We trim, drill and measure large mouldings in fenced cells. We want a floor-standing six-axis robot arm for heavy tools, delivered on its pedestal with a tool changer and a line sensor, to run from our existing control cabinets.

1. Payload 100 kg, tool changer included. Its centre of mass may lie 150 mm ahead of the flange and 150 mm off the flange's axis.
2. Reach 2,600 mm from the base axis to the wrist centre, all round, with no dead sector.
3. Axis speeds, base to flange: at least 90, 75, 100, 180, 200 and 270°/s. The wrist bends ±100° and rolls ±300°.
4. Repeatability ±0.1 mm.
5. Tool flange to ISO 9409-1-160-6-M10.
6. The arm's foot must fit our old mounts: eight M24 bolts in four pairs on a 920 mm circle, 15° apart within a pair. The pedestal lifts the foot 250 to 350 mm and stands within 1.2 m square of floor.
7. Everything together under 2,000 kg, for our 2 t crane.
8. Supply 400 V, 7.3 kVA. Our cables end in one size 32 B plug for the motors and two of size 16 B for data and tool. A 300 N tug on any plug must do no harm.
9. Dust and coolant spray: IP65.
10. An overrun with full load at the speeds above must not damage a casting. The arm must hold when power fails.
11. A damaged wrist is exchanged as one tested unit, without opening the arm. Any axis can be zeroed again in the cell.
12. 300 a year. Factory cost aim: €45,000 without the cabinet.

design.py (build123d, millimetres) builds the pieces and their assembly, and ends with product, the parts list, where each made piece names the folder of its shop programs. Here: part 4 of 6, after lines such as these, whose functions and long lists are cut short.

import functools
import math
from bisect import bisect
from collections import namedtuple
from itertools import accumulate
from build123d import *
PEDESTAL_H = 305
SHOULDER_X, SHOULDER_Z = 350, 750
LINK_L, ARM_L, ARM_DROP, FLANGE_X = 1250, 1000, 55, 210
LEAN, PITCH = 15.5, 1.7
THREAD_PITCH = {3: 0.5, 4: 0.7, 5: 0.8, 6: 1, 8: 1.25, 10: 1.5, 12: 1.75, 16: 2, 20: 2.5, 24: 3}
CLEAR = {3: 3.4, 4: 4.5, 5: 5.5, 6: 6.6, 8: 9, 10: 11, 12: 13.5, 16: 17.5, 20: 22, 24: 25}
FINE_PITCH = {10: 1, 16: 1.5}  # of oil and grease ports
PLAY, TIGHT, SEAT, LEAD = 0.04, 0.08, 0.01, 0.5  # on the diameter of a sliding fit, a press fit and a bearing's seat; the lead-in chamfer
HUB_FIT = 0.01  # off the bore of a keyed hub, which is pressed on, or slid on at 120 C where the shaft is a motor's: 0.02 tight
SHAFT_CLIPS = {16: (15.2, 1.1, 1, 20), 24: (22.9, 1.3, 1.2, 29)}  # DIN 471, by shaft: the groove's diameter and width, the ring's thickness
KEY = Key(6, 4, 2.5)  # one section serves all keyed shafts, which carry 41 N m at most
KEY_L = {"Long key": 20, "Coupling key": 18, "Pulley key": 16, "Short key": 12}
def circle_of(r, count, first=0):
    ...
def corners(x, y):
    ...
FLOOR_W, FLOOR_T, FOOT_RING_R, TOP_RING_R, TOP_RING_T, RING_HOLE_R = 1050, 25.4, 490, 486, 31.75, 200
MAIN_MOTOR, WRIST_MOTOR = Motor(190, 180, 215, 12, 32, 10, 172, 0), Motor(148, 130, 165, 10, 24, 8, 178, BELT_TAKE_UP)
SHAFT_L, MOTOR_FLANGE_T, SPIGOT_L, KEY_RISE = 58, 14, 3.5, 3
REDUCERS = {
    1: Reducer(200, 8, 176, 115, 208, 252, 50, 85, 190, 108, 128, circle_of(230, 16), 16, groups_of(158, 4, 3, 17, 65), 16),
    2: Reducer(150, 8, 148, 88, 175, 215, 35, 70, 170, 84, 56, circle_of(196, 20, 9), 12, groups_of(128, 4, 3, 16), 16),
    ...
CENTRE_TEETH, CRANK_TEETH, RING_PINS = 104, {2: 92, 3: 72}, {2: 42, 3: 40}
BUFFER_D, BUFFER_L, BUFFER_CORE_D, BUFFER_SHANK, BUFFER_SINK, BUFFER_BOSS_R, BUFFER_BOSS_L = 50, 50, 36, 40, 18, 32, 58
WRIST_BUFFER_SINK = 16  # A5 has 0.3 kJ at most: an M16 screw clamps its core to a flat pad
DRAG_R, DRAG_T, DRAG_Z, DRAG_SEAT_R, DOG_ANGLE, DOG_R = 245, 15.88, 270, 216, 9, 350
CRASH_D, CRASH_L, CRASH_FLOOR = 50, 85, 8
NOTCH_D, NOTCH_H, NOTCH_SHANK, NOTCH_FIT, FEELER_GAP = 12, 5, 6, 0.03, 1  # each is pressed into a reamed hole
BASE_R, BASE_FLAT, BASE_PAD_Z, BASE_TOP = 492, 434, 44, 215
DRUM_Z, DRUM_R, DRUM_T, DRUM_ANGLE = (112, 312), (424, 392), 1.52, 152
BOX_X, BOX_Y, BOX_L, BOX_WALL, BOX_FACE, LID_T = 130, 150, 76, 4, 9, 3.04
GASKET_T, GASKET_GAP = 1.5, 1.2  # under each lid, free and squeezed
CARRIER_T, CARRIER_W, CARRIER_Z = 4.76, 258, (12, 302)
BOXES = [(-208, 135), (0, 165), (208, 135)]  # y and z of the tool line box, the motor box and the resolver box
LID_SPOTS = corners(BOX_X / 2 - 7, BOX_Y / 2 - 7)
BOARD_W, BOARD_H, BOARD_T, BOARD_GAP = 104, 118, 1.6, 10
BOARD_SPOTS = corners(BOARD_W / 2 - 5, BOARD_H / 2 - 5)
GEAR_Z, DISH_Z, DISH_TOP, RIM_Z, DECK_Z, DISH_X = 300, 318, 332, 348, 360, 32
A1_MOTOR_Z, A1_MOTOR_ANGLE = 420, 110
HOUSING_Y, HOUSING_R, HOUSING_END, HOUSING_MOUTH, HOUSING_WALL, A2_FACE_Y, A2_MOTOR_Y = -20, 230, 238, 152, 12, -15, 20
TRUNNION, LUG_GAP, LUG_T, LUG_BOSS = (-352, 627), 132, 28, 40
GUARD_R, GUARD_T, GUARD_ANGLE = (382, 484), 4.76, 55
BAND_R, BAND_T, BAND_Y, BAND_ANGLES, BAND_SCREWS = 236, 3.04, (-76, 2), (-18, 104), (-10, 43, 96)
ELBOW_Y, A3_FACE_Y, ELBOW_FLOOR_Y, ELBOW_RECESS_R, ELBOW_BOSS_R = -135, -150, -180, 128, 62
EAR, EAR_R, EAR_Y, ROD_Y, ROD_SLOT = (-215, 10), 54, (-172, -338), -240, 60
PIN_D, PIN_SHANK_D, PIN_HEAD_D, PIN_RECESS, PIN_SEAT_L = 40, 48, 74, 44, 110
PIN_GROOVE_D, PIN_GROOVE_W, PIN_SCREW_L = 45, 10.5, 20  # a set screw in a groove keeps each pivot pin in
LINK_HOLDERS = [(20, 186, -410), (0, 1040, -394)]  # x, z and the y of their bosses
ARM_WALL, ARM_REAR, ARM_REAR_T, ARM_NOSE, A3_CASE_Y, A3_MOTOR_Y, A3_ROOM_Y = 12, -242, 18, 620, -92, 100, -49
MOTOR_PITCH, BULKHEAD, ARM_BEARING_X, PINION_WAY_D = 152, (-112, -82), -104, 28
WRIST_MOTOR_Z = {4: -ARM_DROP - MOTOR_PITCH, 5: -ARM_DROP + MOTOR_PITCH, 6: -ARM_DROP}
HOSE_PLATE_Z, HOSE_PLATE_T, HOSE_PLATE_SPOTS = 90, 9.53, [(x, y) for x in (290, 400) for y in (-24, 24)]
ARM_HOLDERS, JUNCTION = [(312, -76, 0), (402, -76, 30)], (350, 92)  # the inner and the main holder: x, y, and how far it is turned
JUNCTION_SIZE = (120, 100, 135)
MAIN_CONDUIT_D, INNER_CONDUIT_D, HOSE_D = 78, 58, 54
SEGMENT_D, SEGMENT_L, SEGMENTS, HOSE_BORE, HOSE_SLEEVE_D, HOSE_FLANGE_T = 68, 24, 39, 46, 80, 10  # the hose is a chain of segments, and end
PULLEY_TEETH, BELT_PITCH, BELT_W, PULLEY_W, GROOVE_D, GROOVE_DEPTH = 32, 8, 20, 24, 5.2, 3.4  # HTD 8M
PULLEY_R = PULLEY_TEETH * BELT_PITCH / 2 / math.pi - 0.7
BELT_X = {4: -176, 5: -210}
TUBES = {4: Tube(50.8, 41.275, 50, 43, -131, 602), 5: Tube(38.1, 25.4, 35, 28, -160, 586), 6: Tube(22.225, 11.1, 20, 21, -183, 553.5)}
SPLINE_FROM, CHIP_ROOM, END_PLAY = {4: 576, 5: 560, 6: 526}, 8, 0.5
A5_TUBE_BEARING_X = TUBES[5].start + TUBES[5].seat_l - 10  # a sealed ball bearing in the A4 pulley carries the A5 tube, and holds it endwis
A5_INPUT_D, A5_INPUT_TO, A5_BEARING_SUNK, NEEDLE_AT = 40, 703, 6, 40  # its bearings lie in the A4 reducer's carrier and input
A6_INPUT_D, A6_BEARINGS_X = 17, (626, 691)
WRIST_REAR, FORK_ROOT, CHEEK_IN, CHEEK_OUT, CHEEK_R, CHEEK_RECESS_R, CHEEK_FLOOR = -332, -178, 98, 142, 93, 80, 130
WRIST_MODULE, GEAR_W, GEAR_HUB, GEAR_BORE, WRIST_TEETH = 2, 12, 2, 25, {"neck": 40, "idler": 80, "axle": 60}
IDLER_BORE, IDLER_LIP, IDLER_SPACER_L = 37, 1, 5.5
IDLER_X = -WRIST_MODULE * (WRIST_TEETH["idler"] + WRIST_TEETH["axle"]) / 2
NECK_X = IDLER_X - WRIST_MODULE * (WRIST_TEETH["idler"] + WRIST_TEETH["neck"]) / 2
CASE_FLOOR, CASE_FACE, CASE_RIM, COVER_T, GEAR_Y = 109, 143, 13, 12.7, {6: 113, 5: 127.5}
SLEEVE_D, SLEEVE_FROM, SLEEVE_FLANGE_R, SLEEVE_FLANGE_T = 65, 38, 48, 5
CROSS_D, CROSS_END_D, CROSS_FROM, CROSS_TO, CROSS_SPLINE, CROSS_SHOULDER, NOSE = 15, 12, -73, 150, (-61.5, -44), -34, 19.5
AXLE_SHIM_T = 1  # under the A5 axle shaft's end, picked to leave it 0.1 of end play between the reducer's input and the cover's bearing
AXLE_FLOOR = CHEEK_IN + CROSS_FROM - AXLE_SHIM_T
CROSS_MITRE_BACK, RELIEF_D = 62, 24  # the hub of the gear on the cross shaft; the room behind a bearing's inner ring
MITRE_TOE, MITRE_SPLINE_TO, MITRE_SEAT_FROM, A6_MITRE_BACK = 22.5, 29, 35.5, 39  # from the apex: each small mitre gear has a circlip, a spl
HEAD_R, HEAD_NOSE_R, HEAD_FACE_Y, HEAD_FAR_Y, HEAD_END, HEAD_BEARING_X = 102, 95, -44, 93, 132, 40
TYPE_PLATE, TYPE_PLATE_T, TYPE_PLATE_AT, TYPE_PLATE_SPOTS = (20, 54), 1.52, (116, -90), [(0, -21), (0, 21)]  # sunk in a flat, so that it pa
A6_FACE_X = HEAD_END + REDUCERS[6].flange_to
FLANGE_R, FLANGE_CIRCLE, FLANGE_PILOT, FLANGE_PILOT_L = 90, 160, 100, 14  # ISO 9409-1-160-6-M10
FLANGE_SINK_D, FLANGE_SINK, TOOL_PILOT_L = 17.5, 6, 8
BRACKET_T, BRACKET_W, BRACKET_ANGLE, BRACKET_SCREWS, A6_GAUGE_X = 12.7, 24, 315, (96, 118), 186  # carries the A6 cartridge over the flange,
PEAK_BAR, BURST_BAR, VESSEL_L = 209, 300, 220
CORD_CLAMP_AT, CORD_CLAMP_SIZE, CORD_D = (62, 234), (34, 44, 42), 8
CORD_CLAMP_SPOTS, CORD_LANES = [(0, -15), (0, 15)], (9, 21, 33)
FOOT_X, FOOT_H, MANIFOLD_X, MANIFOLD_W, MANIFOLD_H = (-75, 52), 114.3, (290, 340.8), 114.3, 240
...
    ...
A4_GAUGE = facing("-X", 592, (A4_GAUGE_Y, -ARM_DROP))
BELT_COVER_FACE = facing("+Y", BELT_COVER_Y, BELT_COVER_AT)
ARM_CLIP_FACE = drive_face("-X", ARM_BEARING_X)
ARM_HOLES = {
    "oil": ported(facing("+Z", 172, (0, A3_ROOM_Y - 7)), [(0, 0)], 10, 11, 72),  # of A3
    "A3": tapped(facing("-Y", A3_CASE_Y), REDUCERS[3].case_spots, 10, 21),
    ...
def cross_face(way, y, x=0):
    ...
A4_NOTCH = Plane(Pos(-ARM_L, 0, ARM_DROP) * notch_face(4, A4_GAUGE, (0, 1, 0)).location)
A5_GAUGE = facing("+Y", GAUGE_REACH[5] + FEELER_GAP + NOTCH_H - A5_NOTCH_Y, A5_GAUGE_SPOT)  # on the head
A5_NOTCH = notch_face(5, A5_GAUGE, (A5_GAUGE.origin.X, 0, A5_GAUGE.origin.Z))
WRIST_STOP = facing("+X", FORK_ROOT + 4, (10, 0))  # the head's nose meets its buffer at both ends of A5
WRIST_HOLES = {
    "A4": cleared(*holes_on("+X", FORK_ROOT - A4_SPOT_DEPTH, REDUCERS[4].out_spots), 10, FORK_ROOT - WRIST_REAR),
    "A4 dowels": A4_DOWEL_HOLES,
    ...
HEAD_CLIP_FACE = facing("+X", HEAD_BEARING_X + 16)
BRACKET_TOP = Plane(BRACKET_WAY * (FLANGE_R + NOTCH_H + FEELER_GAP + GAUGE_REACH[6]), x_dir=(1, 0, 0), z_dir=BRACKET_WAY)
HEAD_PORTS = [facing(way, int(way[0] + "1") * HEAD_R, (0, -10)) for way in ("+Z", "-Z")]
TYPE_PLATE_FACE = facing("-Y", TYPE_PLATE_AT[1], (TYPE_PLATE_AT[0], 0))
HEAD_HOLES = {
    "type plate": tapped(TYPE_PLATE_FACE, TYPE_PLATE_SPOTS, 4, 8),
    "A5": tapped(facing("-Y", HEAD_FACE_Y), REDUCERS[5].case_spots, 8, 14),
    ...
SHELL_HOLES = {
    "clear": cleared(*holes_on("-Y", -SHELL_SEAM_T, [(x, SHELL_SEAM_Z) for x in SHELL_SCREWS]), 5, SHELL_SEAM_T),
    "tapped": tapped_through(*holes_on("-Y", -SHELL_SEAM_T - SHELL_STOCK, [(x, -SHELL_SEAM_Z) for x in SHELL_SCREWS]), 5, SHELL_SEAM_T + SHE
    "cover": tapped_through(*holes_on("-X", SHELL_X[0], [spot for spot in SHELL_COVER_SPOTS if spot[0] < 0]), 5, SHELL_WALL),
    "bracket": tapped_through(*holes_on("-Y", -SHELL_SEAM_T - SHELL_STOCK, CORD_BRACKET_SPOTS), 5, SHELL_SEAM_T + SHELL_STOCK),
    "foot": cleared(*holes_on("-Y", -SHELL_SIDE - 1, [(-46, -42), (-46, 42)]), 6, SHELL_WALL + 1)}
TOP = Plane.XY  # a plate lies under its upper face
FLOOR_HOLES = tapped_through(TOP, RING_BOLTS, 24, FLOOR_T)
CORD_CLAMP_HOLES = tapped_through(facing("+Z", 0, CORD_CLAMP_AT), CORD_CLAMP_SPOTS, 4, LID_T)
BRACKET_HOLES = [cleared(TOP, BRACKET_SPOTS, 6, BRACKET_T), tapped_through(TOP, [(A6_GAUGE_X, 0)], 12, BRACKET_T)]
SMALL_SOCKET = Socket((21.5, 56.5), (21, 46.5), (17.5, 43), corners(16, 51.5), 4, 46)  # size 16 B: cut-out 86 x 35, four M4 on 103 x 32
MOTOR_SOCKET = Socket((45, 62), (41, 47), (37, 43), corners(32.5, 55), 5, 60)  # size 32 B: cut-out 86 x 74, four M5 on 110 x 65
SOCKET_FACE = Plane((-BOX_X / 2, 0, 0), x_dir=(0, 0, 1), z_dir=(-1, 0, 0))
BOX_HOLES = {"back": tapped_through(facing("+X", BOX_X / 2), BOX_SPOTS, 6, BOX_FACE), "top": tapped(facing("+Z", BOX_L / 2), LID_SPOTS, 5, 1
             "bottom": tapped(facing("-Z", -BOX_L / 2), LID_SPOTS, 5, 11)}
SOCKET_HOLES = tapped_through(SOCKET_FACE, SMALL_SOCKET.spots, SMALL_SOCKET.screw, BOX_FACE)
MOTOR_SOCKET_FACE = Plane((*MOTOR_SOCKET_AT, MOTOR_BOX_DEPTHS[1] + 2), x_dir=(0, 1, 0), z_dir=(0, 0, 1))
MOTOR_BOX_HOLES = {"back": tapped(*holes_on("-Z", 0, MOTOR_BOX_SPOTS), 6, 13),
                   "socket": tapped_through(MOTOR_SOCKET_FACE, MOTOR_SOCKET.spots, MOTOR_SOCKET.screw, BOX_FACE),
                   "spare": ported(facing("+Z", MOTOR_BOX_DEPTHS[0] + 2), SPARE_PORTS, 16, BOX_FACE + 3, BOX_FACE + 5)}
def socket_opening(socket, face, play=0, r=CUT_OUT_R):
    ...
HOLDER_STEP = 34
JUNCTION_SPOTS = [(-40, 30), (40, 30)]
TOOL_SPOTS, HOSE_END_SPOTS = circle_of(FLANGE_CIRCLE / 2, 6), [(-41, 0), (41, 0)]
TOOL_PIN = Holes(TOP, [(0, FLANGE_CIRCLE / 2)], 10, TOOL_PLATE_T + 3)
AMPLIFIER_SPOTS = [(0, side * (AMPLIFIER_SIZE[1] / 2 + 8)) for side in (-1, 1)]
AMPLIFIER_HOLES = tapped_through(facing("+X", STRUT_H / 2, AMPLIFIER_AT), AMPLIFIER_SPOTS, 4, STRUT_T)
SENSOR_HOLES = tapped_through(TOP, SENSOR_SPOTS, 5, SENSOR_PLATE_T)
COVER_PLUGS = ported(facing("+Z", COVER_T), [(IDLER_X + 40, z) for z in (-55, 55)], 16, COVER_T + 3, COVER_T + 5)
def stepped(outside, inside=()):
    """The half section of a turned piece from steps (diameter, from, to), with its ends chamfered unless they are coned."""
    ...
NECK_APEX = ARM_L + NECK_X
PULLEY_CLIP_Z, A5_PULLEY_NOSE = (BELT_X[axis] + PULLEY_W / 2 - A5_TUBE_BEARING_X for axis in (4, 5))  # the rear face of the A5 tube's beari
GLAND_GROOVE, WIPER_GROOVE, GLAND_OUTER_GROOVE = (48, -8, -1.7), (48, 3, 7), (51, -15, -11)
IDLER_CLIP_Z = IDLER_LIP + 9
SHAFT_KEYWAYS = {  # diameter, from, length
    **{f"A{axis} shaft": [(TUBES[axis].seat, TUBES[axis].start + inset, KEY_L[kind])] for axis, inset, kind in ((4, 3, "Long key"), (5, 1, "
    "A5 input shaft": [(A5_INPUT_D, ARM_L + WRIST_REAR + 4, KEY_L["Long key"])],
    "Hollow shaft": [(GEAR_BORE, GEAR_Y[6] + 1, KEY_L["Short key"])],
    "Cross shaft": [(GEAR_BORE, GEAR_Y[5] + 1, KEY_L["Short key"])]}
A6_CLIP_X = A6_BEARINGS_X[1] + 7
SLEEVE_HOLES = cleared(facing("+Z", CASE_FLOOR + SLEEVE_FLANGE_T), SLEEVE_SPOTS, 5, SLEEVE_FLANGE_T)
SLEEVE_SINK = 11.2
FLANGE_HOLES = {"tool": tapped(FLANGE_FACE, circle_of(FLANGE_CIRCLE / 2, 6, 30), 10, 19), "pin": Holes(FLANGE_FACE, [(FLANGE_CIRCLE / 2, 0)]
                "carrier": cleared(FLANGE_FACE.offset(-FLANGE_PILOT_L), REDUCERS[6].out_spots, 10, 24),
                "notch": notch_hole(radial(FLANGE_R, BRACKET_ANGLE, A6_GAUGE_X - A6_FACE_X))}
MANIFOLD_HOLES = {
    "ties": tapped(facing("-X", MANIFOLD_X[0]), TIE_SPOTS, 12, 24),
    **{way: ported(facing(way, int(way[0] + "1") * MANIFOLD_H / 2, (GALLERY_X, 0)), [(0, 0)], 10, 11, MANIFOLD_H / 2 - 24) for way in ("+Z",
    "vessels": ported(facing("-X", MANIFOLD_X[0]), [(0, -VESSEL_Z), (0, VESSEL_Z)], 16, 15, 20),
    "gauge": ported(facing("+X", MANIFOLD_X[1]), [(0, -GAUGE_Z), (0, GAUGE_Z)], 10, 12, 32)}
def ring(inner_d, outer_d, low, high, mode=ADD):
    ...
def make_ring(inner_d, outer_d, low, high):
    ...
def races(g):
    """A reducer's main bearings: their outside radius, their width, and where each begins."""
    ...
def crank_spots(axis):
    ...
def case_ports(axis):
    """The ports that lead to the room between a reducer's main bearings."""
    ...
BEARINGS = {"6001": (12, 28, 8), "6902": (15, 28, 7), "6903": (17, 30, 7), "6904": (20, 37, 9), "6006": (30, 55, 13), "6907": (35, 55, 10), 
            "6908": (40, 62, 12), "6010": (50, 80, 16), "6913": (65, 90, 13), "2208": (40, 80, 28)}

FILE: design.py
@functools.cache
def make_shaft_clip(d):
    groove_d, _, thickness, outside = SHAFT_CLIPS[d]
    with BuildPart() as part:
        revolve(outline([(groove_d / 2, 0), (outside / 2, 0), (outside / 2, thickness), (groove_d / 2, thickness)]), Axis.Z, 335)
    return part.part


@functools.cache
def make_key(length):
    with BuildPart() as part:
        slab(key_outline(Plane.YZ, 0, length), "+X", KEY.height)
    return part.part


def make_belt():
    with BuildPart() as part:
        extrude(belt_line([(0, 0, PULLEY_R + 2.4), (0, MOTOR_PITCH, PULLEY_R + 2.4)]), BELT_W / 2, both=True)
        extrude(belt_line([(0, 0, PULLEY_R + 0.05), (0, MOTOR_PITCH, PULLEY_R + 0.05)]), BELT_W, both=True, mode=SUBTRACT)
    return part.part


def make_coupling():
    """Pressed on the A6 shaft up to its shoulder; the motor slides in on its key."""
    rear, (_, _, seat, seat_l, stop, _) = ARM_REAR + 6, TUBES[6]
    with BuildPart() as part:
        turn(stepped([(40, rear, stop + seat_l)], [(WRIST_MOTOR.shaft + PLAY, rear, stop - END_PLAY), (seat - HUB_FIT, stop - END_PLAY, stop + seat_l)]))
        hub_keyway(WRIST_MOTOR.shaft, rear, stop - END_PLAY, WRIST_MOTOR.key, KEY_RISE)
        hub_keyway(seat, stop - END_PLAY, stop + seat_l)
    return part.part


@functools.cache
def make_o_ring(d, cord):
    with BuildPart() as part:
        Torus((d + cord) / 2, cord / 2)
    return part.part


def make_rod_eye():
    with BuildPart() as part:
        extrude(belt_line([(0, 0, 46), (-50, 0, 26)], Plane.XZ), 19, both=True)
        peg(facing("-X", 0), 26, 40, EYE_SHANK)
        peg(facing("+Y", 0), EYE_RING_D / 2 + 0.04, -40, 40, SUBTRACT)  # its rollers float sideways on their inner ring
        peg(facing("-X", -EYE_SHANK), 12, -38, 0, SUBTRACT)
    return part.part


def make_rod_boot():
    """From the gland to the rod eye's shank."""
    collar, cuff, end = 0.95 * GLAND_D / 2, 26.3, round(ROD_END - MANIFOLD_X[1])
    folds = [(35 - 6 * (k % 2), 12 + (end - 14) * k / 14) for k in range(15)]
    with BuildPart() as part:
        turn([(collar, 1), (35, 1), *folds, (cuff + 3, end), (cuff + 3, end + 10), (cuff, end + 10), (cuff, end - 2), (25, end - 4), (25, 14), (collar, 12)])
    return part.part


def make_rod_seal():
    """A U-cup whose lips look toward the oil, drawn as they are before fitting."""
    d, low, high = GLAND_GROOVE
    inner, outer, lips = ROD_D / 2, d / 2, high - 5.7
    with BuildPart() as part:
        turn([(inner + 0.1, high), (inner - 0.4, lips + 1), (inner + 1, lips), ((inner + outer) / 2, lips + 2.5), (outer - 1, lips), (outer + 0.4, lips + 1),
              (outer - 0.1, high)])
    return part.part


def make_rod_wiper():
    d, low, high = WIPER_GROOVE
    with BuildPart() as part:
        turn([(ROD_D / 2 + 0.5, low + 0.1), (d / 2 + 0.1, low + 0.1), (d / 2 + 0.1, high - 0.1), (22.8, high - 0.1), (ROD_D / 2 + 1, GLAND_NOSE),
              (ROD_D / 2 - 0.3, GLAND_NOSE - 0.5), (ROD_D / 2 + 0.5, high)])
    return part.part


def make_grommet(d):
    with BuildPart() as part:
        turn([(d / 2 - 4, -10), (d / 2 - 0.5, -10), (d / 2 + 0.7, -8), (d / 2 + 0.7, 0), (d / 2 + 4, 0), (d / 2 + 4, 3, 1), (d / 2 - 4, 3, 2)])
    return part.part


def make_accumulator():
    with BuildPart() as part:
        turn([(0, -12), (8, -12), (8, 0), (18, 0), (18, 14), (52, 20, 36), (52, VESSEL_L, 42), (9, VESSEL_L + 6), (9, VESSEL_L + 16), (0, VESSEL_L + 16)])
        turn([(0, -12), (4, -12), (4, 21), (46, 26, 30), (46, VESSEL_L - 6, 36), (0, VESSEL_L - 1)], mode=SUBTRACT)
    return part.part


@functools.cache
def make_fitting(m, length, head_d, head_l, socket=0, way=0):
    """A screwed plug, gauge, valve or breather: its thread points to -z."""
    with BuildPart() as part:
        turn(stepped([(m, -length, 0), (head_d, 0, head_l)]))
        if socket:
            hex_socket(socket, head_l, head_l + 2)
        if way:
            peg(Plane.XY, way / 2, -length, head_l, SUBTRACT)
    return part.part


def make_drain_pipe():
    length = 158
    with BuildPart() as part:
        turn(stepped([(10, -8, 0), (12, 0, length), (18, length, length + 10)]))
        peg(Plane.XY, 3, -8, length, SUBTRACT)
    return part.part


@functools.cache
def make_gauge_cartridge(reach):
    """Under its cap a spring holds the feeler back, until the gauge pushes it into the notch."""
    with BuildPart() as part:
        turn([(0, -reach), (1.5, 1.5 - reach), (1.5, 4 - reach), (4.75, 4 - reach), (4.75, -10), (6, -10), (6, 0), (9, 0), (9, 22, 1), (0, 22)])
    return part.part


def make_notch():
    with BuildPart() as part:
        turn(stepped([(NOTCH_SHANK + NOTCH_FIT, -NOTCH_SHANK, 0), (NOTCH_D, 0, NOTCH_H)]))
        extrude(outline([(-2, NOTCH_H), (0, NOTCH_H - 2), (2, NOTCH_H)], Plane.YZ), NOTCH_D, both=True, mode=SUBTRACT)
    return part.part


def make_buffer():
    with BuildPart() as part:
        turn([(BUFFER_CORE_D / 2, 1), (BUFFER_D / 2, 1), (BUFFER_D / 2, BUFFER_L, 4), (BUFFER_CORE_D / 2, BUFFER_L)])
    return part.part


def make_buffer_core():
    with BuildPart() as part:
        turn(stepped([(BUFFER_CORE_D, -BUFFER_SHANK, BUFFER_L)], [(12.5, -BUFFER_SHANK, BUFFER_L - BUFFER_SINK), (19, BUFFER_L - BUFFER_SINK, BUFFER_L)]))
    return part.part


def make_wrist_buffer_core():
    with BuildPart() as part:
        ring(16.5, BUFFER_CORE_D, 0, BUFFER_L)
        peg(Plane.XY, 12.5, BUFFER_L - WRIST_BUFFER_SINK, BUFFER_L, SUBTRACT)
    return part.part


def make_crash_buffer():
    """A thick tube of co-polyester that is crushed once, along its axis."""
    with BuildPart() as part:
        turn([(CLEAR[8] / 2, 0), (CRASH_D / 2, 0), (CRASH_D / 2, CRASH_L, 5), (8, CRASH_L), (8, CRASH_FLOOR), (CLEAR[8] / 2, CRASH_FLOOR)])
    return part.part


HOLDER_FOOT = 11


@functools.cache
def make_conduit_holder(d, height, span=0):
    """A ring on a foot, the conduit along y; its screws stand span to each side, or else under the conduit."""
    spots = [(-span, 0), (span, 0)] if span else [(0, -HOLDER_STEP), (0, HOLDER_STEP)]
    with BuildPart() as part:
        slab(belt_line([(*spot, 12) for spot in spots]), "+Z", HOLDER_FOOT)
        extrude(outline([(-0.36 * d, 0), (0.36 * d, 0), (0.36 * d, height), (-0.36 * d, height)]), 11, both=True)
        peg(facing("+Y", 0, (0, height)), d / 2 + 8, -17, 17)
        extrude(outline([(-9, height), (9, height), (9, height + d / 2 + 17, 3), (-9, height + d / 2 + 17, 3)]), 10, both=True)
        peg(facing("+Y", 0, (0, height)), d / 2 + 0.5, -20, 20, SUBTRACT)
        drill(cleared(facing("+Z", HOLDER_FOOT), spots, 8, HOLDER_FOOT))
    return part.part


def make_cord_clamp():
    length, height, depth = CORD_CLAMP_SIZE
    with BuildPart() as part:
        slab(outline([(*spot, 4) for spot in corners(length / 2, height / 2)], Plane.XY), "+Z", depth)
        for z in CORD_LANES:
            seam(facing("+Z", z), length, height, 4)
            peg(facing("+X", 0, (0, z)), CORD_D / 2, -length, length, SUBTRACT)
        drill(cleared(facing("+Z", depth), CORD_CLAMP_SPOTS, 4, depth))
    return part.part


def make_cord_plug():
    with BuildPart() as part:
        turn(stepped([(14, 0, 12), (24, 12, 34), (30, 34, 48)], [(0, 0, 40), (22, 40, 48)]))
    return part.part


def make_motor_connector():
    """A panel housing with two locking levers, under a stepped protective hood."""
    (x, y), top = MOTOR_SOCKET.body, 30
    with BuildPart() as part:
        add(make_connector(MOTOR_SOCKET))
        for inset, height in ((-2, 6), (3, 20), (16, 12)):
            slab(outline([(*spot, 7) for spot in corners(x - inset, y - inset)], facing("+Z", top)), "+Z", height)
            top += height
    return part.part


def make_connector(socket):
    with BuildPart() as part:
        slab(outline([(*spot, 5) for spot in corners(*socket.flange)], Plane.XY), "+Z", 6)
        slab(outline([(*spot, 6) for spot in corners(*socket.body)], Plane.XY), "+Z", 30)
        for y in (-30, 30):
            extrude(outline([(*spot, 3) for spot in corners(socket.body[0] + 4, 5)], facing("+Z", 20, (0, y))), 7, both=True)
        slab(socket_opening(socket, Plane.XY, 1), "-Z", BOX_FACE + 1)
        drill(cleared(facing("+Z", 6), socket.spots, socket.screw, 6))
    return part.part


JUNCTION_HOLES = tapped(*holes_on("-Z", 0, JUNCTION_SPOTS), 6, 12)
HOSE_FLANGE_HOLES = tapped(facing("+Y", JUNCTION_SIZE[1] / 2, (0, 70)), HOSE_END_SPOTS, 6, 12)
HOSE_FLANGE = Plane(Pos(*JUNCTION, HOSE_PLATE_Z + HOSE_PLATE_T) * HOSE_FLANGE_HOLES.face.location)  # on the arm
HOSE_LOOP = Edge.make_spline([HOSE_FLANGE.offset(HOSE_FLANGE_T + 6).origin, (356, 252, 128), (370, 282, 20), (380, 234, -165), (404, 215, -325), (430, 215, -455),
                              (488, 215, -582), (578, 215, -662), (682, 215, -686), (790, 225, -652)], [(0, 1, 0), (0.85, 0.1, 0.5)], scale=False)
HOSE_JOINTS = [HOSE_LOOP @ (k / SEGMENTS) for k in range(SEGMENTS + 1)]
HOSE_END_HOLES = tapped(TOP, HOSE_END_SPOTS, 6, 17)


def seam(face, length, width, r):
    """The joint of a lid, round a box with corners of radius r."""
    edge, core = (outline([(*spot, r - inset) for spot in corners(length / 2 - inset, width / 2 - inset)], face) for inset in (-1, 1.5))
    extrude(edge - core, 0.75, both=True, mode=SUBTRACT)


def make_junction_box():
    length, width, height = JUNCTION_SIZE
    with BuildPart() as part:
        slab(outline([(*spot, 8) for spot in corners(length / 2, width / 2)], Plane.XY), "+Z", height)
        chamfer(part.faces().sort_by(Axis.Z)[-1].edges(), 4)
        seam(facing("+Z", height - 24), length, width, 8)
        for spot in corners(length / 2 - 13, width / 2 - 13):  # the lid's screws
            turn([(0, 0), (4.5, 0), (4.5, 2.5, 2), (0, 2.5)], facing("+Z", height, spot))
        turn([(0, 0), (6, 0), (6, 3, 2), (0, 3)], facing("-Y", -width / 2, (18 - length / 2, 30)))  # its vent
        drill(JUNCTION_HOLES, HOSE_FLANGE_HOLES)
    return part.part


def make_hose_end():
    with BuildPart() as part:
        slab(belt_line([(-41, 0, 9), (0, -2, 36), (41, 0, 9), (0, 2, 36)]), "-Z", 24)
        peg(facing("-Z", 0), 35, 0, 40, edge=3)
        drill(HOSE_END_HOLES)
    return part.part


CHANGER_SEAT, CHANGER_NECK_R, MODULE_Z = 44, 66, -88
MODULE_ANGLES, MODULE_SPOTS, MODULE_GRIP = (245, 312, 20), [(0, -17), (0, 17)], 10  # air, valve and signal module; each is screwed to the changer's neck
MODULE_HOLES = [tapped(radial(CHANGER_NECK_R, angle, MODULE_Z), MODULE_SPOTS, 4, 12) for angle in MODULE_ANGLES]
AIR_PORTS, SIGNAL_PORT = [facing("-Y", -54, (x, MODULE_Z)) for x in (70, 89)], facing("+X", 130, (0, MODULE_Z))
AMPLIFIER_PORTS = [facing(way, int(way[0] + "1") * (AMPLIFIER_SIZE[1] / 2 + 12), (22, 9)) for way in ("+Y", "-Y")]
SENSOR_PORT = facing("+Y", SENSOR_AT[1] + SENSOR_SIZE[2] / 2 + 14, (30, SENSOR_SIZE[0] / 2))


def make_tool_changer():
    with BuildPart() as part:
        turn([(0, 0), (CHANGER_R, 0), (CHANGER_R, -CHANGER_H, 4), (CHANGER_NECK_R, -CHANGER_H), (CHANGER_NECK_R, -104, 4), (26, -104), (24, -126, 4), (0, -126)])
        ring(2 * CHANGER_R - 2, 2 * CHANGER_R + 2, 10 - CHANGER_H, 12 - CHANGER_H, SUBTRACT)  # the joint of its cover
        for spot in circle_of(50, 2, 20):  # tapered pins find the tool
            turn([(0, 0), (8, 0), (8, 10), (4, 18), (0, 18)], facing("-Z", -104, spot))
        for angle in range(0, 360, 60):  # locking balls
            turn([(0, -3), (5, -3), (5, 3, 4), (0, 3)], radial(25, angle, -115))
        turn(stepped([(FLANGE_PILOT - PLAY, -1, TOOL_PLATE_T + TOOL_PILOT_L)]))
        drill(cleared(TOP, TOOL_SPOTS, 10, CHANGER_H), TOOL_PIN._replace(d=TOOL_PIN.d + PLAY), *MODULE_HOLES)
        for spot in TOOL_SPOTS:
            peg(facing("-Z", -CHANGER_SEAT, spot), 9, 0, 30, SUBTRACT)
    return part.part


def module_block(reach, width, height):
    """A module of the changer, which hugs its neck and looks along x."""
    slab(outline([(50, -width / 2), (reach, -width / 2, 4), (reach, width / 2, 4), (50, width / 2)], facing("+Z", MODULE_Z + height / 2)), "-Z", height)
    peg(Plane.XY, CHANGER_NECK_R, -130, 0, SUBTRACT)
    fixing = cleared(radial(CHANGER_NECK_R + MODULE_GRIP, 0, MODULE_Z), MODULE_SPOTS, 4, MODULE_GRIP + 4)
    drill(fixing)
    for at in seats(fixing):
        peg(Plane(at), 4, 0, reach, SUBTRACT)


def make_air_module():
    with BuildPart() as part:
        module_block(102, 64, 28)
        for face in AIR_PORTS:  # push-in fittings
            extrude(outline(circle_of(9, 6), face.offset(-22)), 8)
            peg(face, 7, -14, 0)
        for y in (-18, 0, 18):  # self-sealing ports toward the tool
            peg(facing("-Z", MODULE_Z - 14, (86, y)), 6, 0, 9, edge=2)
    return part.part


def make_signal_module():
    with BuildPart() as part:
        module_block(108, 52, 36)
        peg(SIGNAL_PORT, 12, -22, -10)
        peg(SIGNAL_PORT, 9, -10, 0, edge=2)
        slab(outline([(76, -17, 3), (102, -17, 3), (102, 17, 3), (76, 17, 3)], facing("+Z", MODULE_Z - 18)), "-Z", 7)  # its contact block
    return part.part


def make_valve_module():
    with BuildPart() as part:
        module_block(84, 52, 24)
        for y, r, length in ((-5, 6, 12), (7, 4, 6)):  # silencer and manual release
            peg(facing("+X", 84, (y, MODULE_Z)), r, 0, length, edge=2)
    return part.part


def make_amplifier():
    width, length, height = AMPLIFIER_SIZE
    with BuildPart() as part:
        slab(outline([(*spot, 6) for spot in corners(width / 2, length / 2)], Plane.XY), "+Z", height)
        chamfer(part.faces().sort_by(Axis.Z)[-1].edges(), 3)
        seam(facing("+Z", height - 10), width, length, 6)
        slab(belt_line([(*spot, 8) for spot in AMPLIFIER_SPOTS]), "+Z", AMPLIFIER_FOOT)
        for face in AMPLIFIER_PORTS:
            peg(face, 7, -12, 0, edge=2)
        drill(cleared(facing("+Z", AMPLIFIER_FOOT), AMPLIFIER_SPOTS, 4, AMPLIFIER_FOOT))
    return part.part


def make_segmented_hose():
    inner, neck, outer = HOSE_BORE / 2, HOSE_D / 2, SEGMENT_D / 2
    with BuildPart() as segment:  # its neck lies in the cup of the one before
        turn([(inner, -12), (neck, -12), (neck, 3), (outer - 4, 3), (outer, SEGMENT_L - 5), (outer, SEGMENT_L + 3, -2), (inner + 2, SEGMENT_L + 3), (inner + 2, 8), (inner, 8)])
    with BuildPart() as part:
        extrude(belt_line([(*HOSE_END_SPOTS[0], 9), (0, -2, 34), (*HOSE_END_SPOTS[1], 9), (0, 2, 34)], HOSE_FLANGE), HOSE_FLANGE_T)
        peg(HOSE_FLANGE, inner + 2, 0, HOSE_FLANGE_T, SUBTRACT)
        drill(cleared(HOSE_FLANGE.offset(HOSE_FLANGE_T), HOSE_END_SPOTS, 6, HOSE_FLANGE_T))
        add([Plane(a, z_dir=b - a) * segment.part for a, b in zip(HOSE_JOINTS, HOSE_JOINTS[1:])])
    return part.part


def make_sensor():
    (depth, width, height), (proud, hood) = SENSOR_SIZE, SENSOR_HOOD
    under = SENSOR_AT[1] - height / 2
    with BuildPart() as part:
        slab(outline([(*spot, 4) for spot in corners(width / 2, height / 2)], facing("+Z", 0, SENSOR_AT)), "+Z", depth)
        slab(outline([(*spot, 3) for spot in corners(width / 2 + 3, hood / 2)], facing("+Z", 0, (SENSOR_AT[0], under + hood / 2 - 2))), "+Z", depth + proud)
        slab(outline([(*spot, 3) for spot in corners(width / 2 - 10, 14)], facing("-Y", under - 2, (SENSOR_AT[0], depth / 2 + 4))), "+Y", 2, SUBTRACT)  # window
        slab(outline([(*spot, 3) for spot in corners(24, 20)], facing("+Z", depth, (SENSOR_AT[0], SENSOR_AT[1] + 12))), "+Z", 3)
        peg(SENSOR_PORT, 8, -14, 0, edge=2)
        drill(cleared(facing("+Z", depth), SENSOR_SPOTS, 5, depth))
        for spot in SENSOR_SPOTS:
            peg(facing("+Z", depth - 8, spot), 5, 0, 8, SUBTRACT)
    return part.part


def hexagon(across, z):
    return outline(circle_of(across / math.sqrt(3), 6), facing("+Z", z))


def hex_socket(across, top, depth):
    slab(hexagon(across, top), "-Z", depth, SUBTRACT)


CAP_HEADS = {3: (5.5, 2.5), 4: (7, 3), 5: (8.5, 4), 6: (10, 5), 8: (13, 6), 10: (16, 8), 12: (18, 10), 16: (24, 14)}  # diameter and key
HEX_HEADS = {12: (18, 7.5), 20: (30, 12.5), 24: (36, 15)}
BUTTON_HEADS = {4: (7.6, 2.2, 2.5), 5: (9.5, 2.75, 3), 6: (10.5, 3.3, 4)}


@functools.cache
def make_screw(standard, m, length):
    shank = [(0, -length), (m / 2 - 0.5, -length), (m / 2, 0.5 - length)]
    with BuildPart() as part:
        if standard == "ISO4762":
            head, key = CAP_HEADS[m]
            turn([*shank, (m / 2, 0), (head / 2, 0), (head / 2, 0.9 * m), (head / 2 - 0.1 * m, m), (0, m)])
            hex_socket(key, m, 0.55 * m)
        elif standard == "ISO7380":
            head, high, key = BUTTON_HEADS[m]
            turn([*shank, (m / 2, 0), (head / 2, 0), (head / 2, 0.15 * high), (0.43 * head, 0.55 * high), (0.22 * head, high), (0, high)])
            hex_socket(key, high, 0.6 * high)
        elif standard == "ISO4026":
            turn([*shank, (m / 2, 0), (0, 0)])
            hex_socket(m / 2, 0, 0.4 * m)
        elif standard == "ISO10642":
            turn([*shank, (m / 2, m / 2 - SLEEVE_SINK / 2), (SLEEVE_SINK / 2, 0), (0, 0)])
            hex_socket(3, 0, 2.2)
        else:
            turn([*shank, (m / 2, 0), (0, 0)])
            slab(hexagon(HEX_HEADS[m][0], 0), "+Z", HEX_HEADS[m][1])
    return part.part


@functools.cache
def make_hex_sleeve(across, hole, length):
    with BuildPart() as part:
        slab(hexagon(across, 0), "+Z", length)
        peg(Plane.XY, hole / 2, 0, length, SUBTRACT)
    return part.part


# ---------------------------------------------------------------- where the pieces stand

def on(frame, face, spin=0):
    return frame * face.location * Rot(0, 0, spin)


def spots_on(frame, holes, lift=0):
    return [frame * at for at in seats(holes, lift)]


ROBOT = Pos(0, 0, PEDESTAL_H)
LINK = ROBOT * Pos(SHOULDER_X, 0, SHOULDER_Z) * Rot(0, -LEAN, 0)
ELBOW = LINK * Pos(0, 0, LINK_L)
ARM = ELBOW * Rot(0, LEAN + PITCH, 0)
WRIST = ARM * Pos(ARM_L, 0, -ARM_DROP)
HEAD = WRIST * Rot(0, 90 - PITCH, 0)
FLANGE = on(HEAD, facing("+X", A6_FACE_X))
TOOL = HEAD * Pos(FLANGE_X, 0, 0) * Rot(0, -90, 0)
BALANCER = ROBOT * Pos(TRUNNION[0], ROD_Y, TRUNNION[1]) * Rot(0, -ROD_TILT, 0)
SHELLS = [BALANCER, BALANCER * Rot(180, 0, 0)]

# Reducers and motors
CARRIER = {1: on(ROBOT, facing("-Z", GEAR_Z)), 2: on(ROBOT, shoulder_face("-Y", A2_FACE_Y)), 3: on(ELBOW, facing("+Y", A3_FACE_Y)),
           4: on(WRIST, facing("-X", WRIST_REAR)), 5: on(WRIST, facing("+Y", -CHEEK_IN)), 6: on(HEAD, facing("-X", A6_FACE_X))}
CASE = {**CARRIER, 2: on(LINK, facing("-Y", A2_FACE_Y)), 3: on(ARM, facing("+Y", A3_FACE_Y)), 5: on(HEAD, facing("+Y", -CHEEK_IN))}
INPUT = {1: CARRIER[1] * Rot(0, 0, 180 / CENTRE_TEETH - A1_MOTOR_ANGLE), 4: CARRIER[4], 5: CARRIER[5], 6: CARRIER[6] * Rot(0, 0, PITCH)}
CRANKS = {axis: [CARRIER[axis] * Pos(*spot) * Rot(0, 0, 120 * k + 180 + 180 / teeth) for k, spot in enumerate(crank_spots(axis))]
          for axis, teeth in CRANK_TEETH.items()}
RACES = {axis: [CASE[axis] * Pos(0, 0, z) for z in races(g)[2]] for axis, g in REDUCERS.items()}
ROTOR = {1: on(ROBOT, A1_MOTOR_FACE), 2: on(ROBOT, shoulder_face("+Y", A2_MOTOR_Y)), 3: on(ELBOW, facing("+Y", A3_MOTOR_Y)),
         **{axis: on(ARM, drive_face("-X", ARM_REAR, z)) for axis, z in WRIST_MOTOR_Z.items()}}
MOTOR = {1: ROTOR[1] * Rot(0, 0, 90), 2: ROTOR[2], 3: on(ARM, facing("+Y", A3_MOTOR_Y), 180), **{axis: ROTOR[axis] * Rot(0, 0, -90) for axis in WRIST_MOTOR_Z}}
MAIN_AXES, WRIST_AXES = (1, 2, 3), (4, 5, 6)

# The wrist's drive: along the arm, then across the wrist at its neck, its idler pin and its axle
DRIVE = on(ARM, drive_face("+X", 0))
NECK, IDLER, AXLE = (on(WRIST, cross_face("+Y", 0, x)) for x in (NECK_X, IDLER_X, 0))
NECK_REAR, NECK_NEAR = on(WRIST, facing("-X", NECK_X)), on(WRIST, cross_face("-Y", 0, NECK_X))
FLANGE_SHAFT = on(HEAD, facing("+X", 0), -PITCH)
IDLERS = [IDLER * Pos(0, 0, GEAR_Y[axis]) * Rot(0, 0, 180 / WRIST_TEETH["idler"]) for axis in (6, 5)]
MOTOR_PULLEY = {axis: on(ARM, drive_face("+X", x - PULLEY_W / 2, WRIST_MOTOR_Z[axis])) for axis, x in BELT_X.items()}
SHAFT_PULLEY = {axis: on(ARM, drive_face("-X", x + PULLEY_W / 2)) for axis, x in BELT_X.items()}
BELTS = [on(ARM, drive_face("+X", BELT_X[4], WRIST_MOTOR_Z[4])), on(ARM, drive_face("+X", BELT_X[5]))]
SHAFTS = {**{name: [DRIVE] for name in ("A4 shaft", "A5 shaft", "A6 shaft", "A5 input shaft")}, "Hollow shaft": [NECK, AXLE], "Cross shaft": [NECK, AXLE]}
KEYS_AT = {kind: [at * Pos(d / 2 - KEY.depth, 0, start) for name, frames in SHAFTS.items() for at in frames
                  for d, start, length in SHAFT_KEYWAYS[name] if length == size] for kind, size in KEY_L.items()}
SHAFT_CLIP_SEATS = {size: [at * Pos(0, 0, MITRE_TOE - SHAFT_CLIPS[size][2]) for at in frames] for size, frames in ((16, (NECK_REAR, FLANGE_SHAFT)), (24, (NECK, AXLE)))}
BEARING_SEATS = {
    "6010": [DRIVE * Pos(0, 0, ARM_BEARING_X)], "6908": [CARRIER[4] * Pos(0, 0, A5_BEARING_SUNK)], "6903": [DRIVE * Pos(0, 0, x) for x in A6_BEARINGS_X],
    "2208": [on(half, facing("+Y", -FOOT_W / 2)) for half in SHELLS], "6904": [at * Pos(0, 0, IDLER_LIP) for at in IDLERS],
    "6006": [at * Pos(0, 0, y) for at in (NECK, AXLE) for y in (SLEEVE_FROM, GEAR_Y[6] - BEARINGS["6006"][2])],
    "6902": [NECK * Pos(0, 0, CASE_FACE), AXLE * Pos(0, 0, CASE_FACE)], "6001": [NECK * Pos(0, 0, CROSS_FROM)],
    "6913": [AXLE * Pos(0, 0, HEAD_FAR_Y - BEARINGS["6913"][2])], "6206": [FLANGE_SHAFT * Pos(0, 0, HEAD_BEARING_X)],
    "6907": [DRIVE * Pos(0, 0, A5_TUBE_BEARING_X)]}
CLIP_SEATS = {80: [on(ARM, ARM_CLIP_FACE)], 62: [on(CARRIER[4], facing("-Z", A5_BEARING_SUNK)), on(HEAD, HEAD_CLIP_FACE)],
              37: [at * Pos(0, 0, IDLER_CLIP_Z) for at in IDLERS], 30: [DRIVE * Pos(0, 0, A6_CLIP_X)], 55: [SHAFT_PULLEY[4] * Pos(0, 0, PULLEY_CLIP_Z)]}
SHIMS = {  # bore, outside, thickness, places; those behind a mitre gear set its backlash
    "A5 shaft shim": (A5_INPUT_D, 46, A5_BEARING_SUNK, [CARRIER[4]]),
    "A6 shaft shim": (A6_INPUT_D, 21, NECK_APEX - A6_MITRE_BACK - A6_CLIP_X, [DRIVE * Pos(0, 0, A6_CLIP_X)]),
    "Cross shaft shim": (CROSS_END_D, 17, -CROSS_FROM - BEARINGS["6001"][2] - CROSS_MITRE_BACK, [NECK_NEAR * Pos(0, 0, CROSS_MITRE_BACK)]),
    "Flange shaft shim": (A6_INPUT_D, 36, HEAD_BEARING_X - A6_MITRE_BACK, [FLANGE_SHAFT * Pos(0, 0, A6_MITRE_BACK)]),
    "Axle shaft shim": (6, CROSS_END_D, AXLE_SHIM_T, [CARRIER[5] * Pos(0, 0, AXLE_FLOOR)]),
    "Idler spacer": (20, 25, IDLER_SPACER_L, [at * Pos(0, 0, IDLER_CLIP_Z) for at in IDLERS])}
COVER = on(WRIST, facing("+Y", CASE_FACE))
BELT_LID = on(ARM, BELT_COVER_FACE.offset(LID_T))
SEAL_AT = {"A1 lower seal": CASE[1], "A1 inner seal": CARRIER[1], "Tube seal": INPUT[1], "A4 input seal": CASE[4], "A5 input seal": INPUT[4],
           "A6 input seal": CARRIER[4], "Head seal": AXLE}

# Counterbalance
BARREL = on(BALANCER, facing("+X", 0))
GLAND = BARREL * Pos(0, 0, MANIFOLD_X[1])
CORD_BRACKET_AT = on(BALANCER, SHELL_HOLES["bracket"].face.offset(LID_T))
CORD_CLAMP = CORD_BRACKET_AT * Pos(*CORD_CLAMP_AT)
CORD_PLUG = CORD_CLAMP * Pos(74, -6, CORD_LANES[0] + 10) * Rot(0, 0, 20) * Rot(0, 90, 0)
LINK_PIN = on(LINK, facing("-Y", EAR_Y[1] + PIN_RECESS, EAR))

# Connection boxes, guards, holders and tool
BOX_AT = [ROBOT * Pos(-BASE_FLAT - CARRIER_T - BOX_X / 2, y, z) * Rot(90, 0, 0) for y, z in BOXES[::2]]
MOTOR_BOX_AT = on(ROBOT, facing("-X", -BASE_FLAT - CARRIER_T - GASKET_GAP, BOXES[1]), 180)
LIDS = [box * Rot(turn_over, 0, 0) * Pos(0, 0, BOX_L / 2 + GASKET_GAP + LID_T) for box in BOX_AT for turn_over in (0, 180)]
BOARD = LIDS[-1] * Pos(0, 0, -LID_T - BOARD_GAP) * Rot(180, 0, 0)
CONNECTORS = [on(BOX_AT[0], SOCKET_FACE), on(MOTOR_BOX_AT, MOTOR_SOCKET_FACE), on(BOX_AT[1], SOCKET_FACE)]
HOSE_PLATE = ARM * Pos(0, 0, HOSE_PLATE_Z + HOSE_PLATE_T)

LINK_HOLDER_AT = [on(LINK, LINK_HOLES[f"holder {k}"].face) for k in range(len(LINK_HOLDERS))]
SCOOP_HOLDER_AT = on(LINK, LINK_HOLES["scoop"].face)
ARM_HOLDER_AT = [HOSE_PLATE * Pos(x, y) * Rot(0, 0, angle) for x, y, angle in ARM_HOLDERS]
MAIN_HOLDER_AT = [on(ROBOT, COLUMN_HOLES["dish holder"].face), ARM_HOLDER_AT[1]]
INNER_HOLDER_AT = [on(ROBOT, COLUMN_HOLES["deck holder"].face), ARM_HOLDER_AT[0]]
LINK_HOLDER_H, SCOOP_HOLDER_H, MAIN_HOLDER_H, INNER_HOLDER_H = 48, 120, 52, 56
BUFFER_AT = [seat for frame, holes in ((ROBOT, COLUMN_HOLES["buffers"]), (LINK, LINK_HOLES["stops"]), (ARM, ARM_HOLES["stop"]), (ROBOT, COLUMN_HOLES["stop"]))
             for seat in spots_on(frame, holes, BUFFER_SHANK)]
WRIST_BUFFER_AT, CRASH_BUFFER_AT = on(WRIST, WRIST_STOP), [on(ROBOT, face) for face in ABUTMENT_FACES]
DRAG_RING = ROBOT * Pos(0, 0, DRAG_Z + DRAG_T)
BRACKET, PLATE_ON_HEAD = on(HEAD, BRACKET_TOP), on(HEAD, TYPE_PLATE_FACE.offset(TYPE_PLATE_T))
GAUGE_AT = {1: on(ROBOT, A1_GAUGE), 2: on(LINK, A2_GAUGE), 3: on(ARM, A3_GAUGE), 4: on(ARM, A4_GAUGE), 5: on(HEAD, A5_GAUGE), 6: BRACKET * Pos(A6_GAUGE_X, 0, 0)}
CARTRIDGES = {"Gauge cartridge": (1, 6), "Long gauge cartridge": (3, 4, 5), "Shoulder gauge cartridge": (2,)}
NOTCH_AT = [on(ROBOT, A1_NOTCH), on(ROBOT, A2_NOTCH), on(LINK, A3_NOTCH), on(WRIST, A4_NOTCH), on(WRIST, A5_NOTCH), on(FLANGE, FLANGE_HOLES["notch"].face)]
OIL_PLUG_AT = spots_on(ROBOT, COLUMN_HOLES["oil"]) + spots_on(COVER, COVER_PLUGS)
PORT_PLUG_AT = [*(on(LINK, face) for face in PORT_FACES.values()), on(ARM, ARM_HOLES["oil"].face),
                *(on(CASE[axis], h.face) for axis in (3, *WRIST_AXES) for h in case_ports(axis)), *(on(HEAD, face) for face in HEAD_PORTS)]
DRAIN = on(CASE[1], case_ports(1)[0].face)
SEALING_PLUG_AT = spots_on(LINK, LINK_LOCATING[1], -32)  # locating holes that lead inside
BOND_AT = [seat for frame, holes in ((ROBOT, BASE_HOLES), (ROBOT, COLUMN_HOLES), (LINK, LINK_HOLES)) for seat in spots_on(frame, holes["bond"])]
PIN_SCREW_SUNK = PIN_SCREW_FROM - PIN_GROOVE_D / 2 - PIN_SCREW_L
UNDER_TOOL = TOOL * Pos(0, 0, -TOOL_PLATE_T)
STRUT = UNDER_TOOL * Pos(*STRUT_AT) * Rot(0, -STRUT_ANGLE, 0)
SENSOR_PLATE = on(STRUT * Pos(0, 0, -STRUT_L) * Rot(0, STRUT_ANGLE, 0), facing("+X", SENSOR_PLATE_T))
AMPLIFIER = on(STRUT, AMPLIFIER_HOLES.face)
AIR_MODULE, VALVE_MODULE, SIGNAL_MODULE = (UNDER_TOOL * Rot(0, 0, angle) for angle in MODULE_ANGLES)
WASHER_T, EARTH_WASHER_T, M10_WASHER_T, SEAL_WASHER_T, LUG_EYE_T = 4, 2.5, 2, 1.5, 2


def case_screws(frame, holes, axis):
    return spots_on(frame, holes, REDUCERS[axis].flange_to - REDUCERS[axis].flange_from)


SCREWS = {  # standard, thread, length, seats; all are set with thread-locking compound, which also seals the through holes
    "Ring bolt": ("ISO4017", 24, 50, spots_on(Pos(0, 0, FLOOR_T), FLOOR_HOLES, FLOOR_T)),
    "Foot bolt": ("ISO4017", 24, 75, spots_on(ROBOT, BASE_HOLES["foot"], WASHER_T)),
    "A1 case screw": ("ISO4762", 16, 55, case_screws(ROBOT, BASE_HOLES["gear"], 1)),
    "A1 carrier screw": ("ISO4762", 16, 140, spots_on(ROBOT, COLUMN_HOLES["A1"], REDUCERS[1].length + SEAL_WASHER_T)),
    "A2 case screw": ("ISO4762", 12, 50, case_screws(LINK, LINK_HOLES["A2"], 2)),
    "A2 carrier screw": ("ISO4762", 16, 60, spots_on(ROBOT, COLUMN_HOLES["A2"])),
    "A3 case screw": ("ISO4762", 10, 40, case_screws(ARM, ARM_HOLES["A3"], 3)),
    "A3 carrier screw": ("ISO4762", 12, 50, spots_on(LINK, LINK_HOLES["A3"])),
    "A4 case screw": ("ISO4762", 8, 40, case_screws(ARM, ARM_HOLES["A4"], 4)),
    "A4 carrier screw": ("ISO4762", 10, 170, spots_on(WRIST, WRIST_HOLES["A4"], M10_WASHER_T)),
    "A5 case screw": ("ISO4762", 8, 30, case_screws(HEAD, HEAD_HOLES["A5"], 5)),
    "A5 carrier screw": ("ISO4762", 8, 45, spots_on(WRIST, WRIST_HOLES["A5"])),
    "A6 case screw": ("ISO4762", 8, 45, case_screws(HEAD, HEAD_HOLES["A6"], 6)),
    "A6 carrier screw": ("ISO4762", 10, 35, spots_on(FLANGE, FLANGE_HOLES["carrier"], -FLANGE_SINK)),
    "Main motor screw": ("ISO4762", 12, 30, [seat for axis in MAIN_AXES for seat in spots_on(MOTOR[axis], motor_holes(MAIN_MOTOR, TOP), MOTOR_FLANGE_T)]),
    "Wrist motor screw": ("ISO4762", 10, 35, [seat for axis in WRIST_AXES
                                              for seat in spots_on(MOTOR[axis], motor_holes(WRIST_MOTOR, TOP), MOTOR_FLANGE_T + M10_WASHER_T)]),
    "Belt cover screw": ("ISO7380", 5, 12, spots_on(ARM, ARM_HOLES["belt cover"], LID_T)),
    "Type plate screw": ("ISO7380", 4, 8, spots_on(HEAD, HEAD_HOLES["type plate"], TYPE_PLATE_T)),
    "Bracket screw": ("ISO4762", 6, 25, spots_on(BRACKET, BRACKET_HOLES[0])),
    "Sleeve screw": ("ISO10642", 5, 12, spots_on(NECK, SLEEVE_HOLES) + spots_on(AXLE, SLEEVE_HOLES)),
    "Cover screw": ("ISO4762", 5, 20, spots_on(WRIST, WRIST_HOLES["cover"], COVER_T)),
    "Tie bolt": ("ISO4762", 12, TIE_L, spots_on(BALANCER, MANIFOLD_HOLES["ties"], MANIFOLD_X[0] - TIE_HEAD_X)),
    "Pin screw": ("ISO4026", 10, PIN_SCREW_L, spots_on(ROBOT, COLUMN_HOLES["pins"], -PIN_SCREW_SUNK) + spots_on(LINK, LINK_HOLES["pin"], -PIN_SCREW_SUNK)),
    "Earth bolt": ("ISO4017", 12, 16, spots_on(ROBOT, BASE_HOLES["earth"], EARTH_WASHER_T)),
    "Earth screw": ("ISO4762", 8, 12, [at * Pos(0, 0, LUG_EYE_T) for at in BOND_AT]),
    "Seam screw": ("ISO4762", 5, 16, [seat for half in SHELLS for seat in spots_on(half, SHELL_HOLES["clear"])]),
    "Shell screw": ("ISO7380", 6, 16, [seat for half in SHELLS for seat in spots_on(half, SHELL_HOLES["foot"])]),
    "Shell cover screw": ("ISO4762", 5, 10, [seat for half in SHELLS for seat in spots_on(half, SHELL_HOLES["cover"], LID_T)]),
    "Drum screw": ("ISO7380", 6, 12, [on(ROBOT, drum_face(angle, z, DRUM_T)) for angle, z in DRUM_SCREWS]),
    "Guard screw": ("ISO4762", 8, 16, spots_on(ROBOT, COLUMN_HOLES["guard"], GUARD_T)),
    "Band screw": ("ISO7380", 6, 12, [on(ROBOT, band_face(angle, -9, BAND_T)) for angle in BAND_SCREWS]),
    "Carrier screw": ("ISO4762", 10, 20, spots_on(ROBOT, BASE_HOLES["carrier"], CARRIER_T)),
    "Box screw": ("ISO4762", 6, 12, [seat for box in BOX_AT for seat in spots_on(box, BOX_HOLES["back"], CARRIER_T)]),
    "Motor box screw": ("ISO4762", 6, 16, spots_on(MOTOR_BOX_AT, MOTOR_BOX_HOLES["back"], CARRIER_T + GASKET_GAP)),
    "Cord bracket screw": ("ISO7380", 5, 12, spots_on(BALANCER, SHELL_HOLES["bracket"], LID_T)),
    "Cord clamp screw": ("ISO4762", 4, 45, spots_on(CORD_BRACKET_AT, CORD_CLAMP_HOLES, CORD_CLAMP_SIZE[2])),
    "Amplifier screw": ("ISO4762", 4, 12, spots_on(STRUT, AMPLIFIER_HOLES, AMPLIFIER_FOOT)),
    "Lid screw": ("ISO7380", 5, 12, [lid * Pos(*spot) for lid in LIDS for spot in LID_SPOTS]),
    "Connector screw": ("ISO4762", MOTOR_SOCKET.screw, 12, spots_on(MOTOR_BOX_AT, MOTOR_BOX_HOLES["socket"], 6)),
    "Small connector screw": ("ISO4762", SMALL_SOCKET.screw, 12, [seat for box in BOX_AT for seat in spots_on(box, SOCKET_HOLES, 6)]),
    "Board screw": ("ISO4762", 3, 6, [frame * Pos(*spot) for frame in (LIDS[-1], BOARD * Pos(0, 0, BOARD_T)) for spot in BOARD_SPOTS]),
    "Buffer screw": ("ISO4762", 12, 90, [at * Pos(0, 0, BUFFER_L - BUFFER_SINK) for at in BUFFER_AT]),
    "Wrist buffer screw": ("ISO4762", 16, 60, [WRIST_BUFFER_AT * Pos(0, 0, BUFFER_L - WRIST_BUFFER_SINK)]),
    "Crash buffer screw": ("ISO4762", 8, 20, [at * Pos(0, 0, CRASH_FLOOR) for at in CRASH_BUFFER_AT]),
    "Link holder screw": ("ISO4762", 8, 20, [seat for key in ("holder 0", "holder 1", "scoop") for seat in spots_on(LINK, LINK_HOLES[key], HOLDER_FOOT)]),
    "Holder screw": ("ISO4762", 8, 20, [at * Pos(0, y, HOLDER_FOOT) for pair in zip(MAIN_HOLDER_AT, INNER_HOLDER_AT) for at in pair
                                        for y in (-HOLDER_STEP, HOLDER_STEP)]),
    "Hose plate screw": ("ISO4762", 8, 20, spots_on(ARM, ARM_HOLES["plate"], HOSE_PLATE_T)),
    "Junction screw": ("ISO4762", 6, 20, spots_on(HOSE_PLATE * Pos(*JUNCTION), JUNCTION_HOLES, HOSE_PLATE_T)),
    "Tool screw": ("ISO4762", 10, 70, spots_on(FLANGE, FLANGE_HOLES["tool"], TOOL_PLATE_T + CHANGER_SEAT)),
    "Module screw": ("ISO4762", 4, 20, [seat for h in MODULE_HOLES for seat in spots_on(UNDER_TOOL, h, MODULE_GRIP)]),
    "Hose flange screw": ("ISO4762", 6, 20, spots_on(HOSE_PLATE * Pos(*JUNCTION), HOSE_FLANGE_HOLES, HOSE_FLANGE_T)),
    "Hose end screw": ("ISO4762", 6, 25, spots_on(TOOL * Pos(*HOSE_END), HOSE_END_HOLES)),
    "Sensor screw": ("ISO4762", 5, 40, spots_on(SENSOR_PLATE, SENSOR_HOLES, SENSOR_SIZE[0] - 8))}
FITTINGS = {  # thread, its length, the head's diameter and length, key, bore
    "Oil plug": (16, 12, 21, 5, 8), "Gallery plug": (10, 8, 14, 3, 5), "Pressure gauge": (10, 9, 40, 34), "Filling valve": (10, 9, 19, 36),
    "Burst disc": (10, 8, 17, 14), "Breather": (10, 8, 14, 10, 0, 4)}


def shims(name):
    bore_d, outer_d, thickness, places = SHIMS[name]
    return [at * make_ring(bore_d + 0.1, outer_d, 0, thickness) for at in places]


def screws(name):
    *size, places = SCREWS[name]
    return [at * make_screw(*size) for at in places]


# ---------------------------------------------------------------- words for the product

ORANGE, BLACK, CREAM, STEEL = "#cf6a30 paint", "#1d1e20 paint", "#d9cda6 paint", "steel"
# The light-alloy castings are left as cast, since the shop does not age A356 to T6
IRON, CAST_ALU, ALU, MILD, GEAR_STEEL, ALLOY = "ductile iron", "aluminium A356", "aluminium 6061-T6", "mild steel S235", "case-hardening steel 16MnCr5", "alloy steel 42CrMo4"
RACE_STEEL, PLAIN_STEEL, STRONG_PLATE, GASKET_RUBBER, ACETAL = "bearing steel 100Cr6", "steel C45", "structural steel S355", "rubber EPDM", "acetal (POM)"
CASE_SEALS, CARRIER_SEALS = {1: ["A1 lower seal"], 4: ["A4 input seal"]}, {1: ["A1 inner seal"]}  # they come with their reducers


def folder(name):
    return name.lower().replace(" ", "_")


def made(material, finish, *names):
    return {name: {"folder": folder(name), "material": material, "finish": finish} for name in names}


def bought(what, grams, finish=STEEL, material="steel", threads=()):
    return {"bought": what, "grams": grams, "finish": finish, "material": material, **({"threads": list(threads)} if threads else {})}


def thread(m, start, stop, male=True, fine=False):
    return {"male": male, "d": m, "pitch": (FINE_PITCH if fine else THREAD_PITCH)[m], "from": [0, 0, start], "to": [0, 0, stop]}


def copies(name, *numbers):
    """The copies with these numbers; without any, all of a kind of screw."""
    return [f"{name}-{k}" for k in numbers or range(1, len(SCREWS[name][3]) + 1)]


def first(*names):
    return [f"{name}-1" for name in names]


def all_of(*names):
    return [copy for name in names for copy in copies(name)]


def motor_kind(axis):
    return ("Main", axis) if axis in MAIN_AXES else ("Wrist", axis - 3)


def rotor_of(axis):
    return "{} motor rotor-{}".format(*motor_kind(axis))


def motor_of(axis):
    """The parts of a motor that stand still."""
    kind, k = motor_kind(axis)
    return [f"{kind} motor {part}-{k}" for part in ("housing", "stator", "brake", "resolver")] + copies(f"{kind} motor bearing", 2 * k - 1, 2 * k)


def motor_screws(axis):
    kind, k = motor_kind(axis)
    return copies(f"{kind} motor screw", *range(4 * k - 3, 4 * k + 1))


def case_of(axis):
    return first(f"A{axis} reducer case", f"A{axis} lip seal", f"A{axis} spigot seal", *CASE_SEALS.get(axis, ())) + copies(f"A{axis} main bearing", 1, 2)


def carrier_of(axis):
    return first(f"A{axis} reducer carrier", f"A{axis} face seal", *CARRIER_SEALS.get(axis, ()))


def reducer_of(axis):
    return case_of(axis) + carrier_of(axis) + (copies(f"A{axis} crank", 1, 2, 3) if axis in CRANK_TEETH else first(f"A{axis} reducer input"))


def motor_washers(axis):
    return copies("Motor washer", *range(4 * axis - 15, 4 * axis - 11))


def buffers(*numbers):
    return copies("Buffer", *numbers) + copies("Buffer core", *numbers)


def gauge(axis):
    return next(f"{name}-{axes.index(axis) + 1}" for name, axes in CARTRIDGES.items() if axis in axes)


def bearing(size, k=1):
    return [f"Bearing {size} {race} ring-{k}" for race in ("inner", "outer")]


def point(frame, *at):
    return list((frame * Pos(*at or (0, 0, 0))).position)


def heading(frame, way=(0, 0, 1)):
    return list(((frame * Pos(*way)).position - frame.position).normalized())


def hinge(name, fixed, moves, frame, way=(0, 0, 1), **more):
    return {"name": name, "type": "hinge", "on": fixed, "moves": moves, "at": point(frame), "axis": heading(frame, way), **more}


def put(what, frame=ROBOT, travel=60, way=(0, 0, 1)):
    """A step of the order: a group, or copies, come along way in frame."""
    return {"put": [what] if isinstance(what, str) else what, "from": heading(frame, way), "travel": travel}


def screwed(name, *numbers):
    """The steps that drive screws, those that point one way together."""
    *_, length, places = SCREWS[name]
    ways = {}
    for k in numbers or range(1, len(places) + 1):
        ways.setdefault(tuple(round(v, 3) + 0 for v in heading(places[k - 1])), []).append(k)
    return [put(copies(name, *ks), places[ks[0] - 1], length) for ks in ways.values()]


def group(name, start, *steps):
    return {"group": name, "steps": [{"put": [start] if isinstance(start, str) else start}, *steps]}


def route(*stations):
    """Body, point and direction along a cable's way, from stations (body, frame, point, and the direction where it is held)."""
    at = [Vector(point(frame, *spot)) for _, frame, spot, *_ in stations]
    runs = [(b - a).normalized() for a, b in zip(at, at[1:])]
    free = [(a + b).normalized() for a, b in zip(runs[:1] + runs, runs + runs[-1:])] or [None]
    return [(body, p, Vector(heading(frame, held[0])) if held else way) for (body, frame, _, *held), p, way in zip(stations, at, free)]


def strand(way, r, angle):
    """One core of a bundle, r off its middle."""
    across, out = Vector(0.1, 1, 0.2), []
    for body, p, t in way:
        across = (across - t * across.dot(t)).normalized()
        out.append((body, p + across.rotate(Axis((0, 0, 0), t), angle) * r, t))
    return out


def cable(d, finish, way):
    return {"d": d, "finish": finish, "through": [[body, list(p), list(t)] for body, p, t in way]}
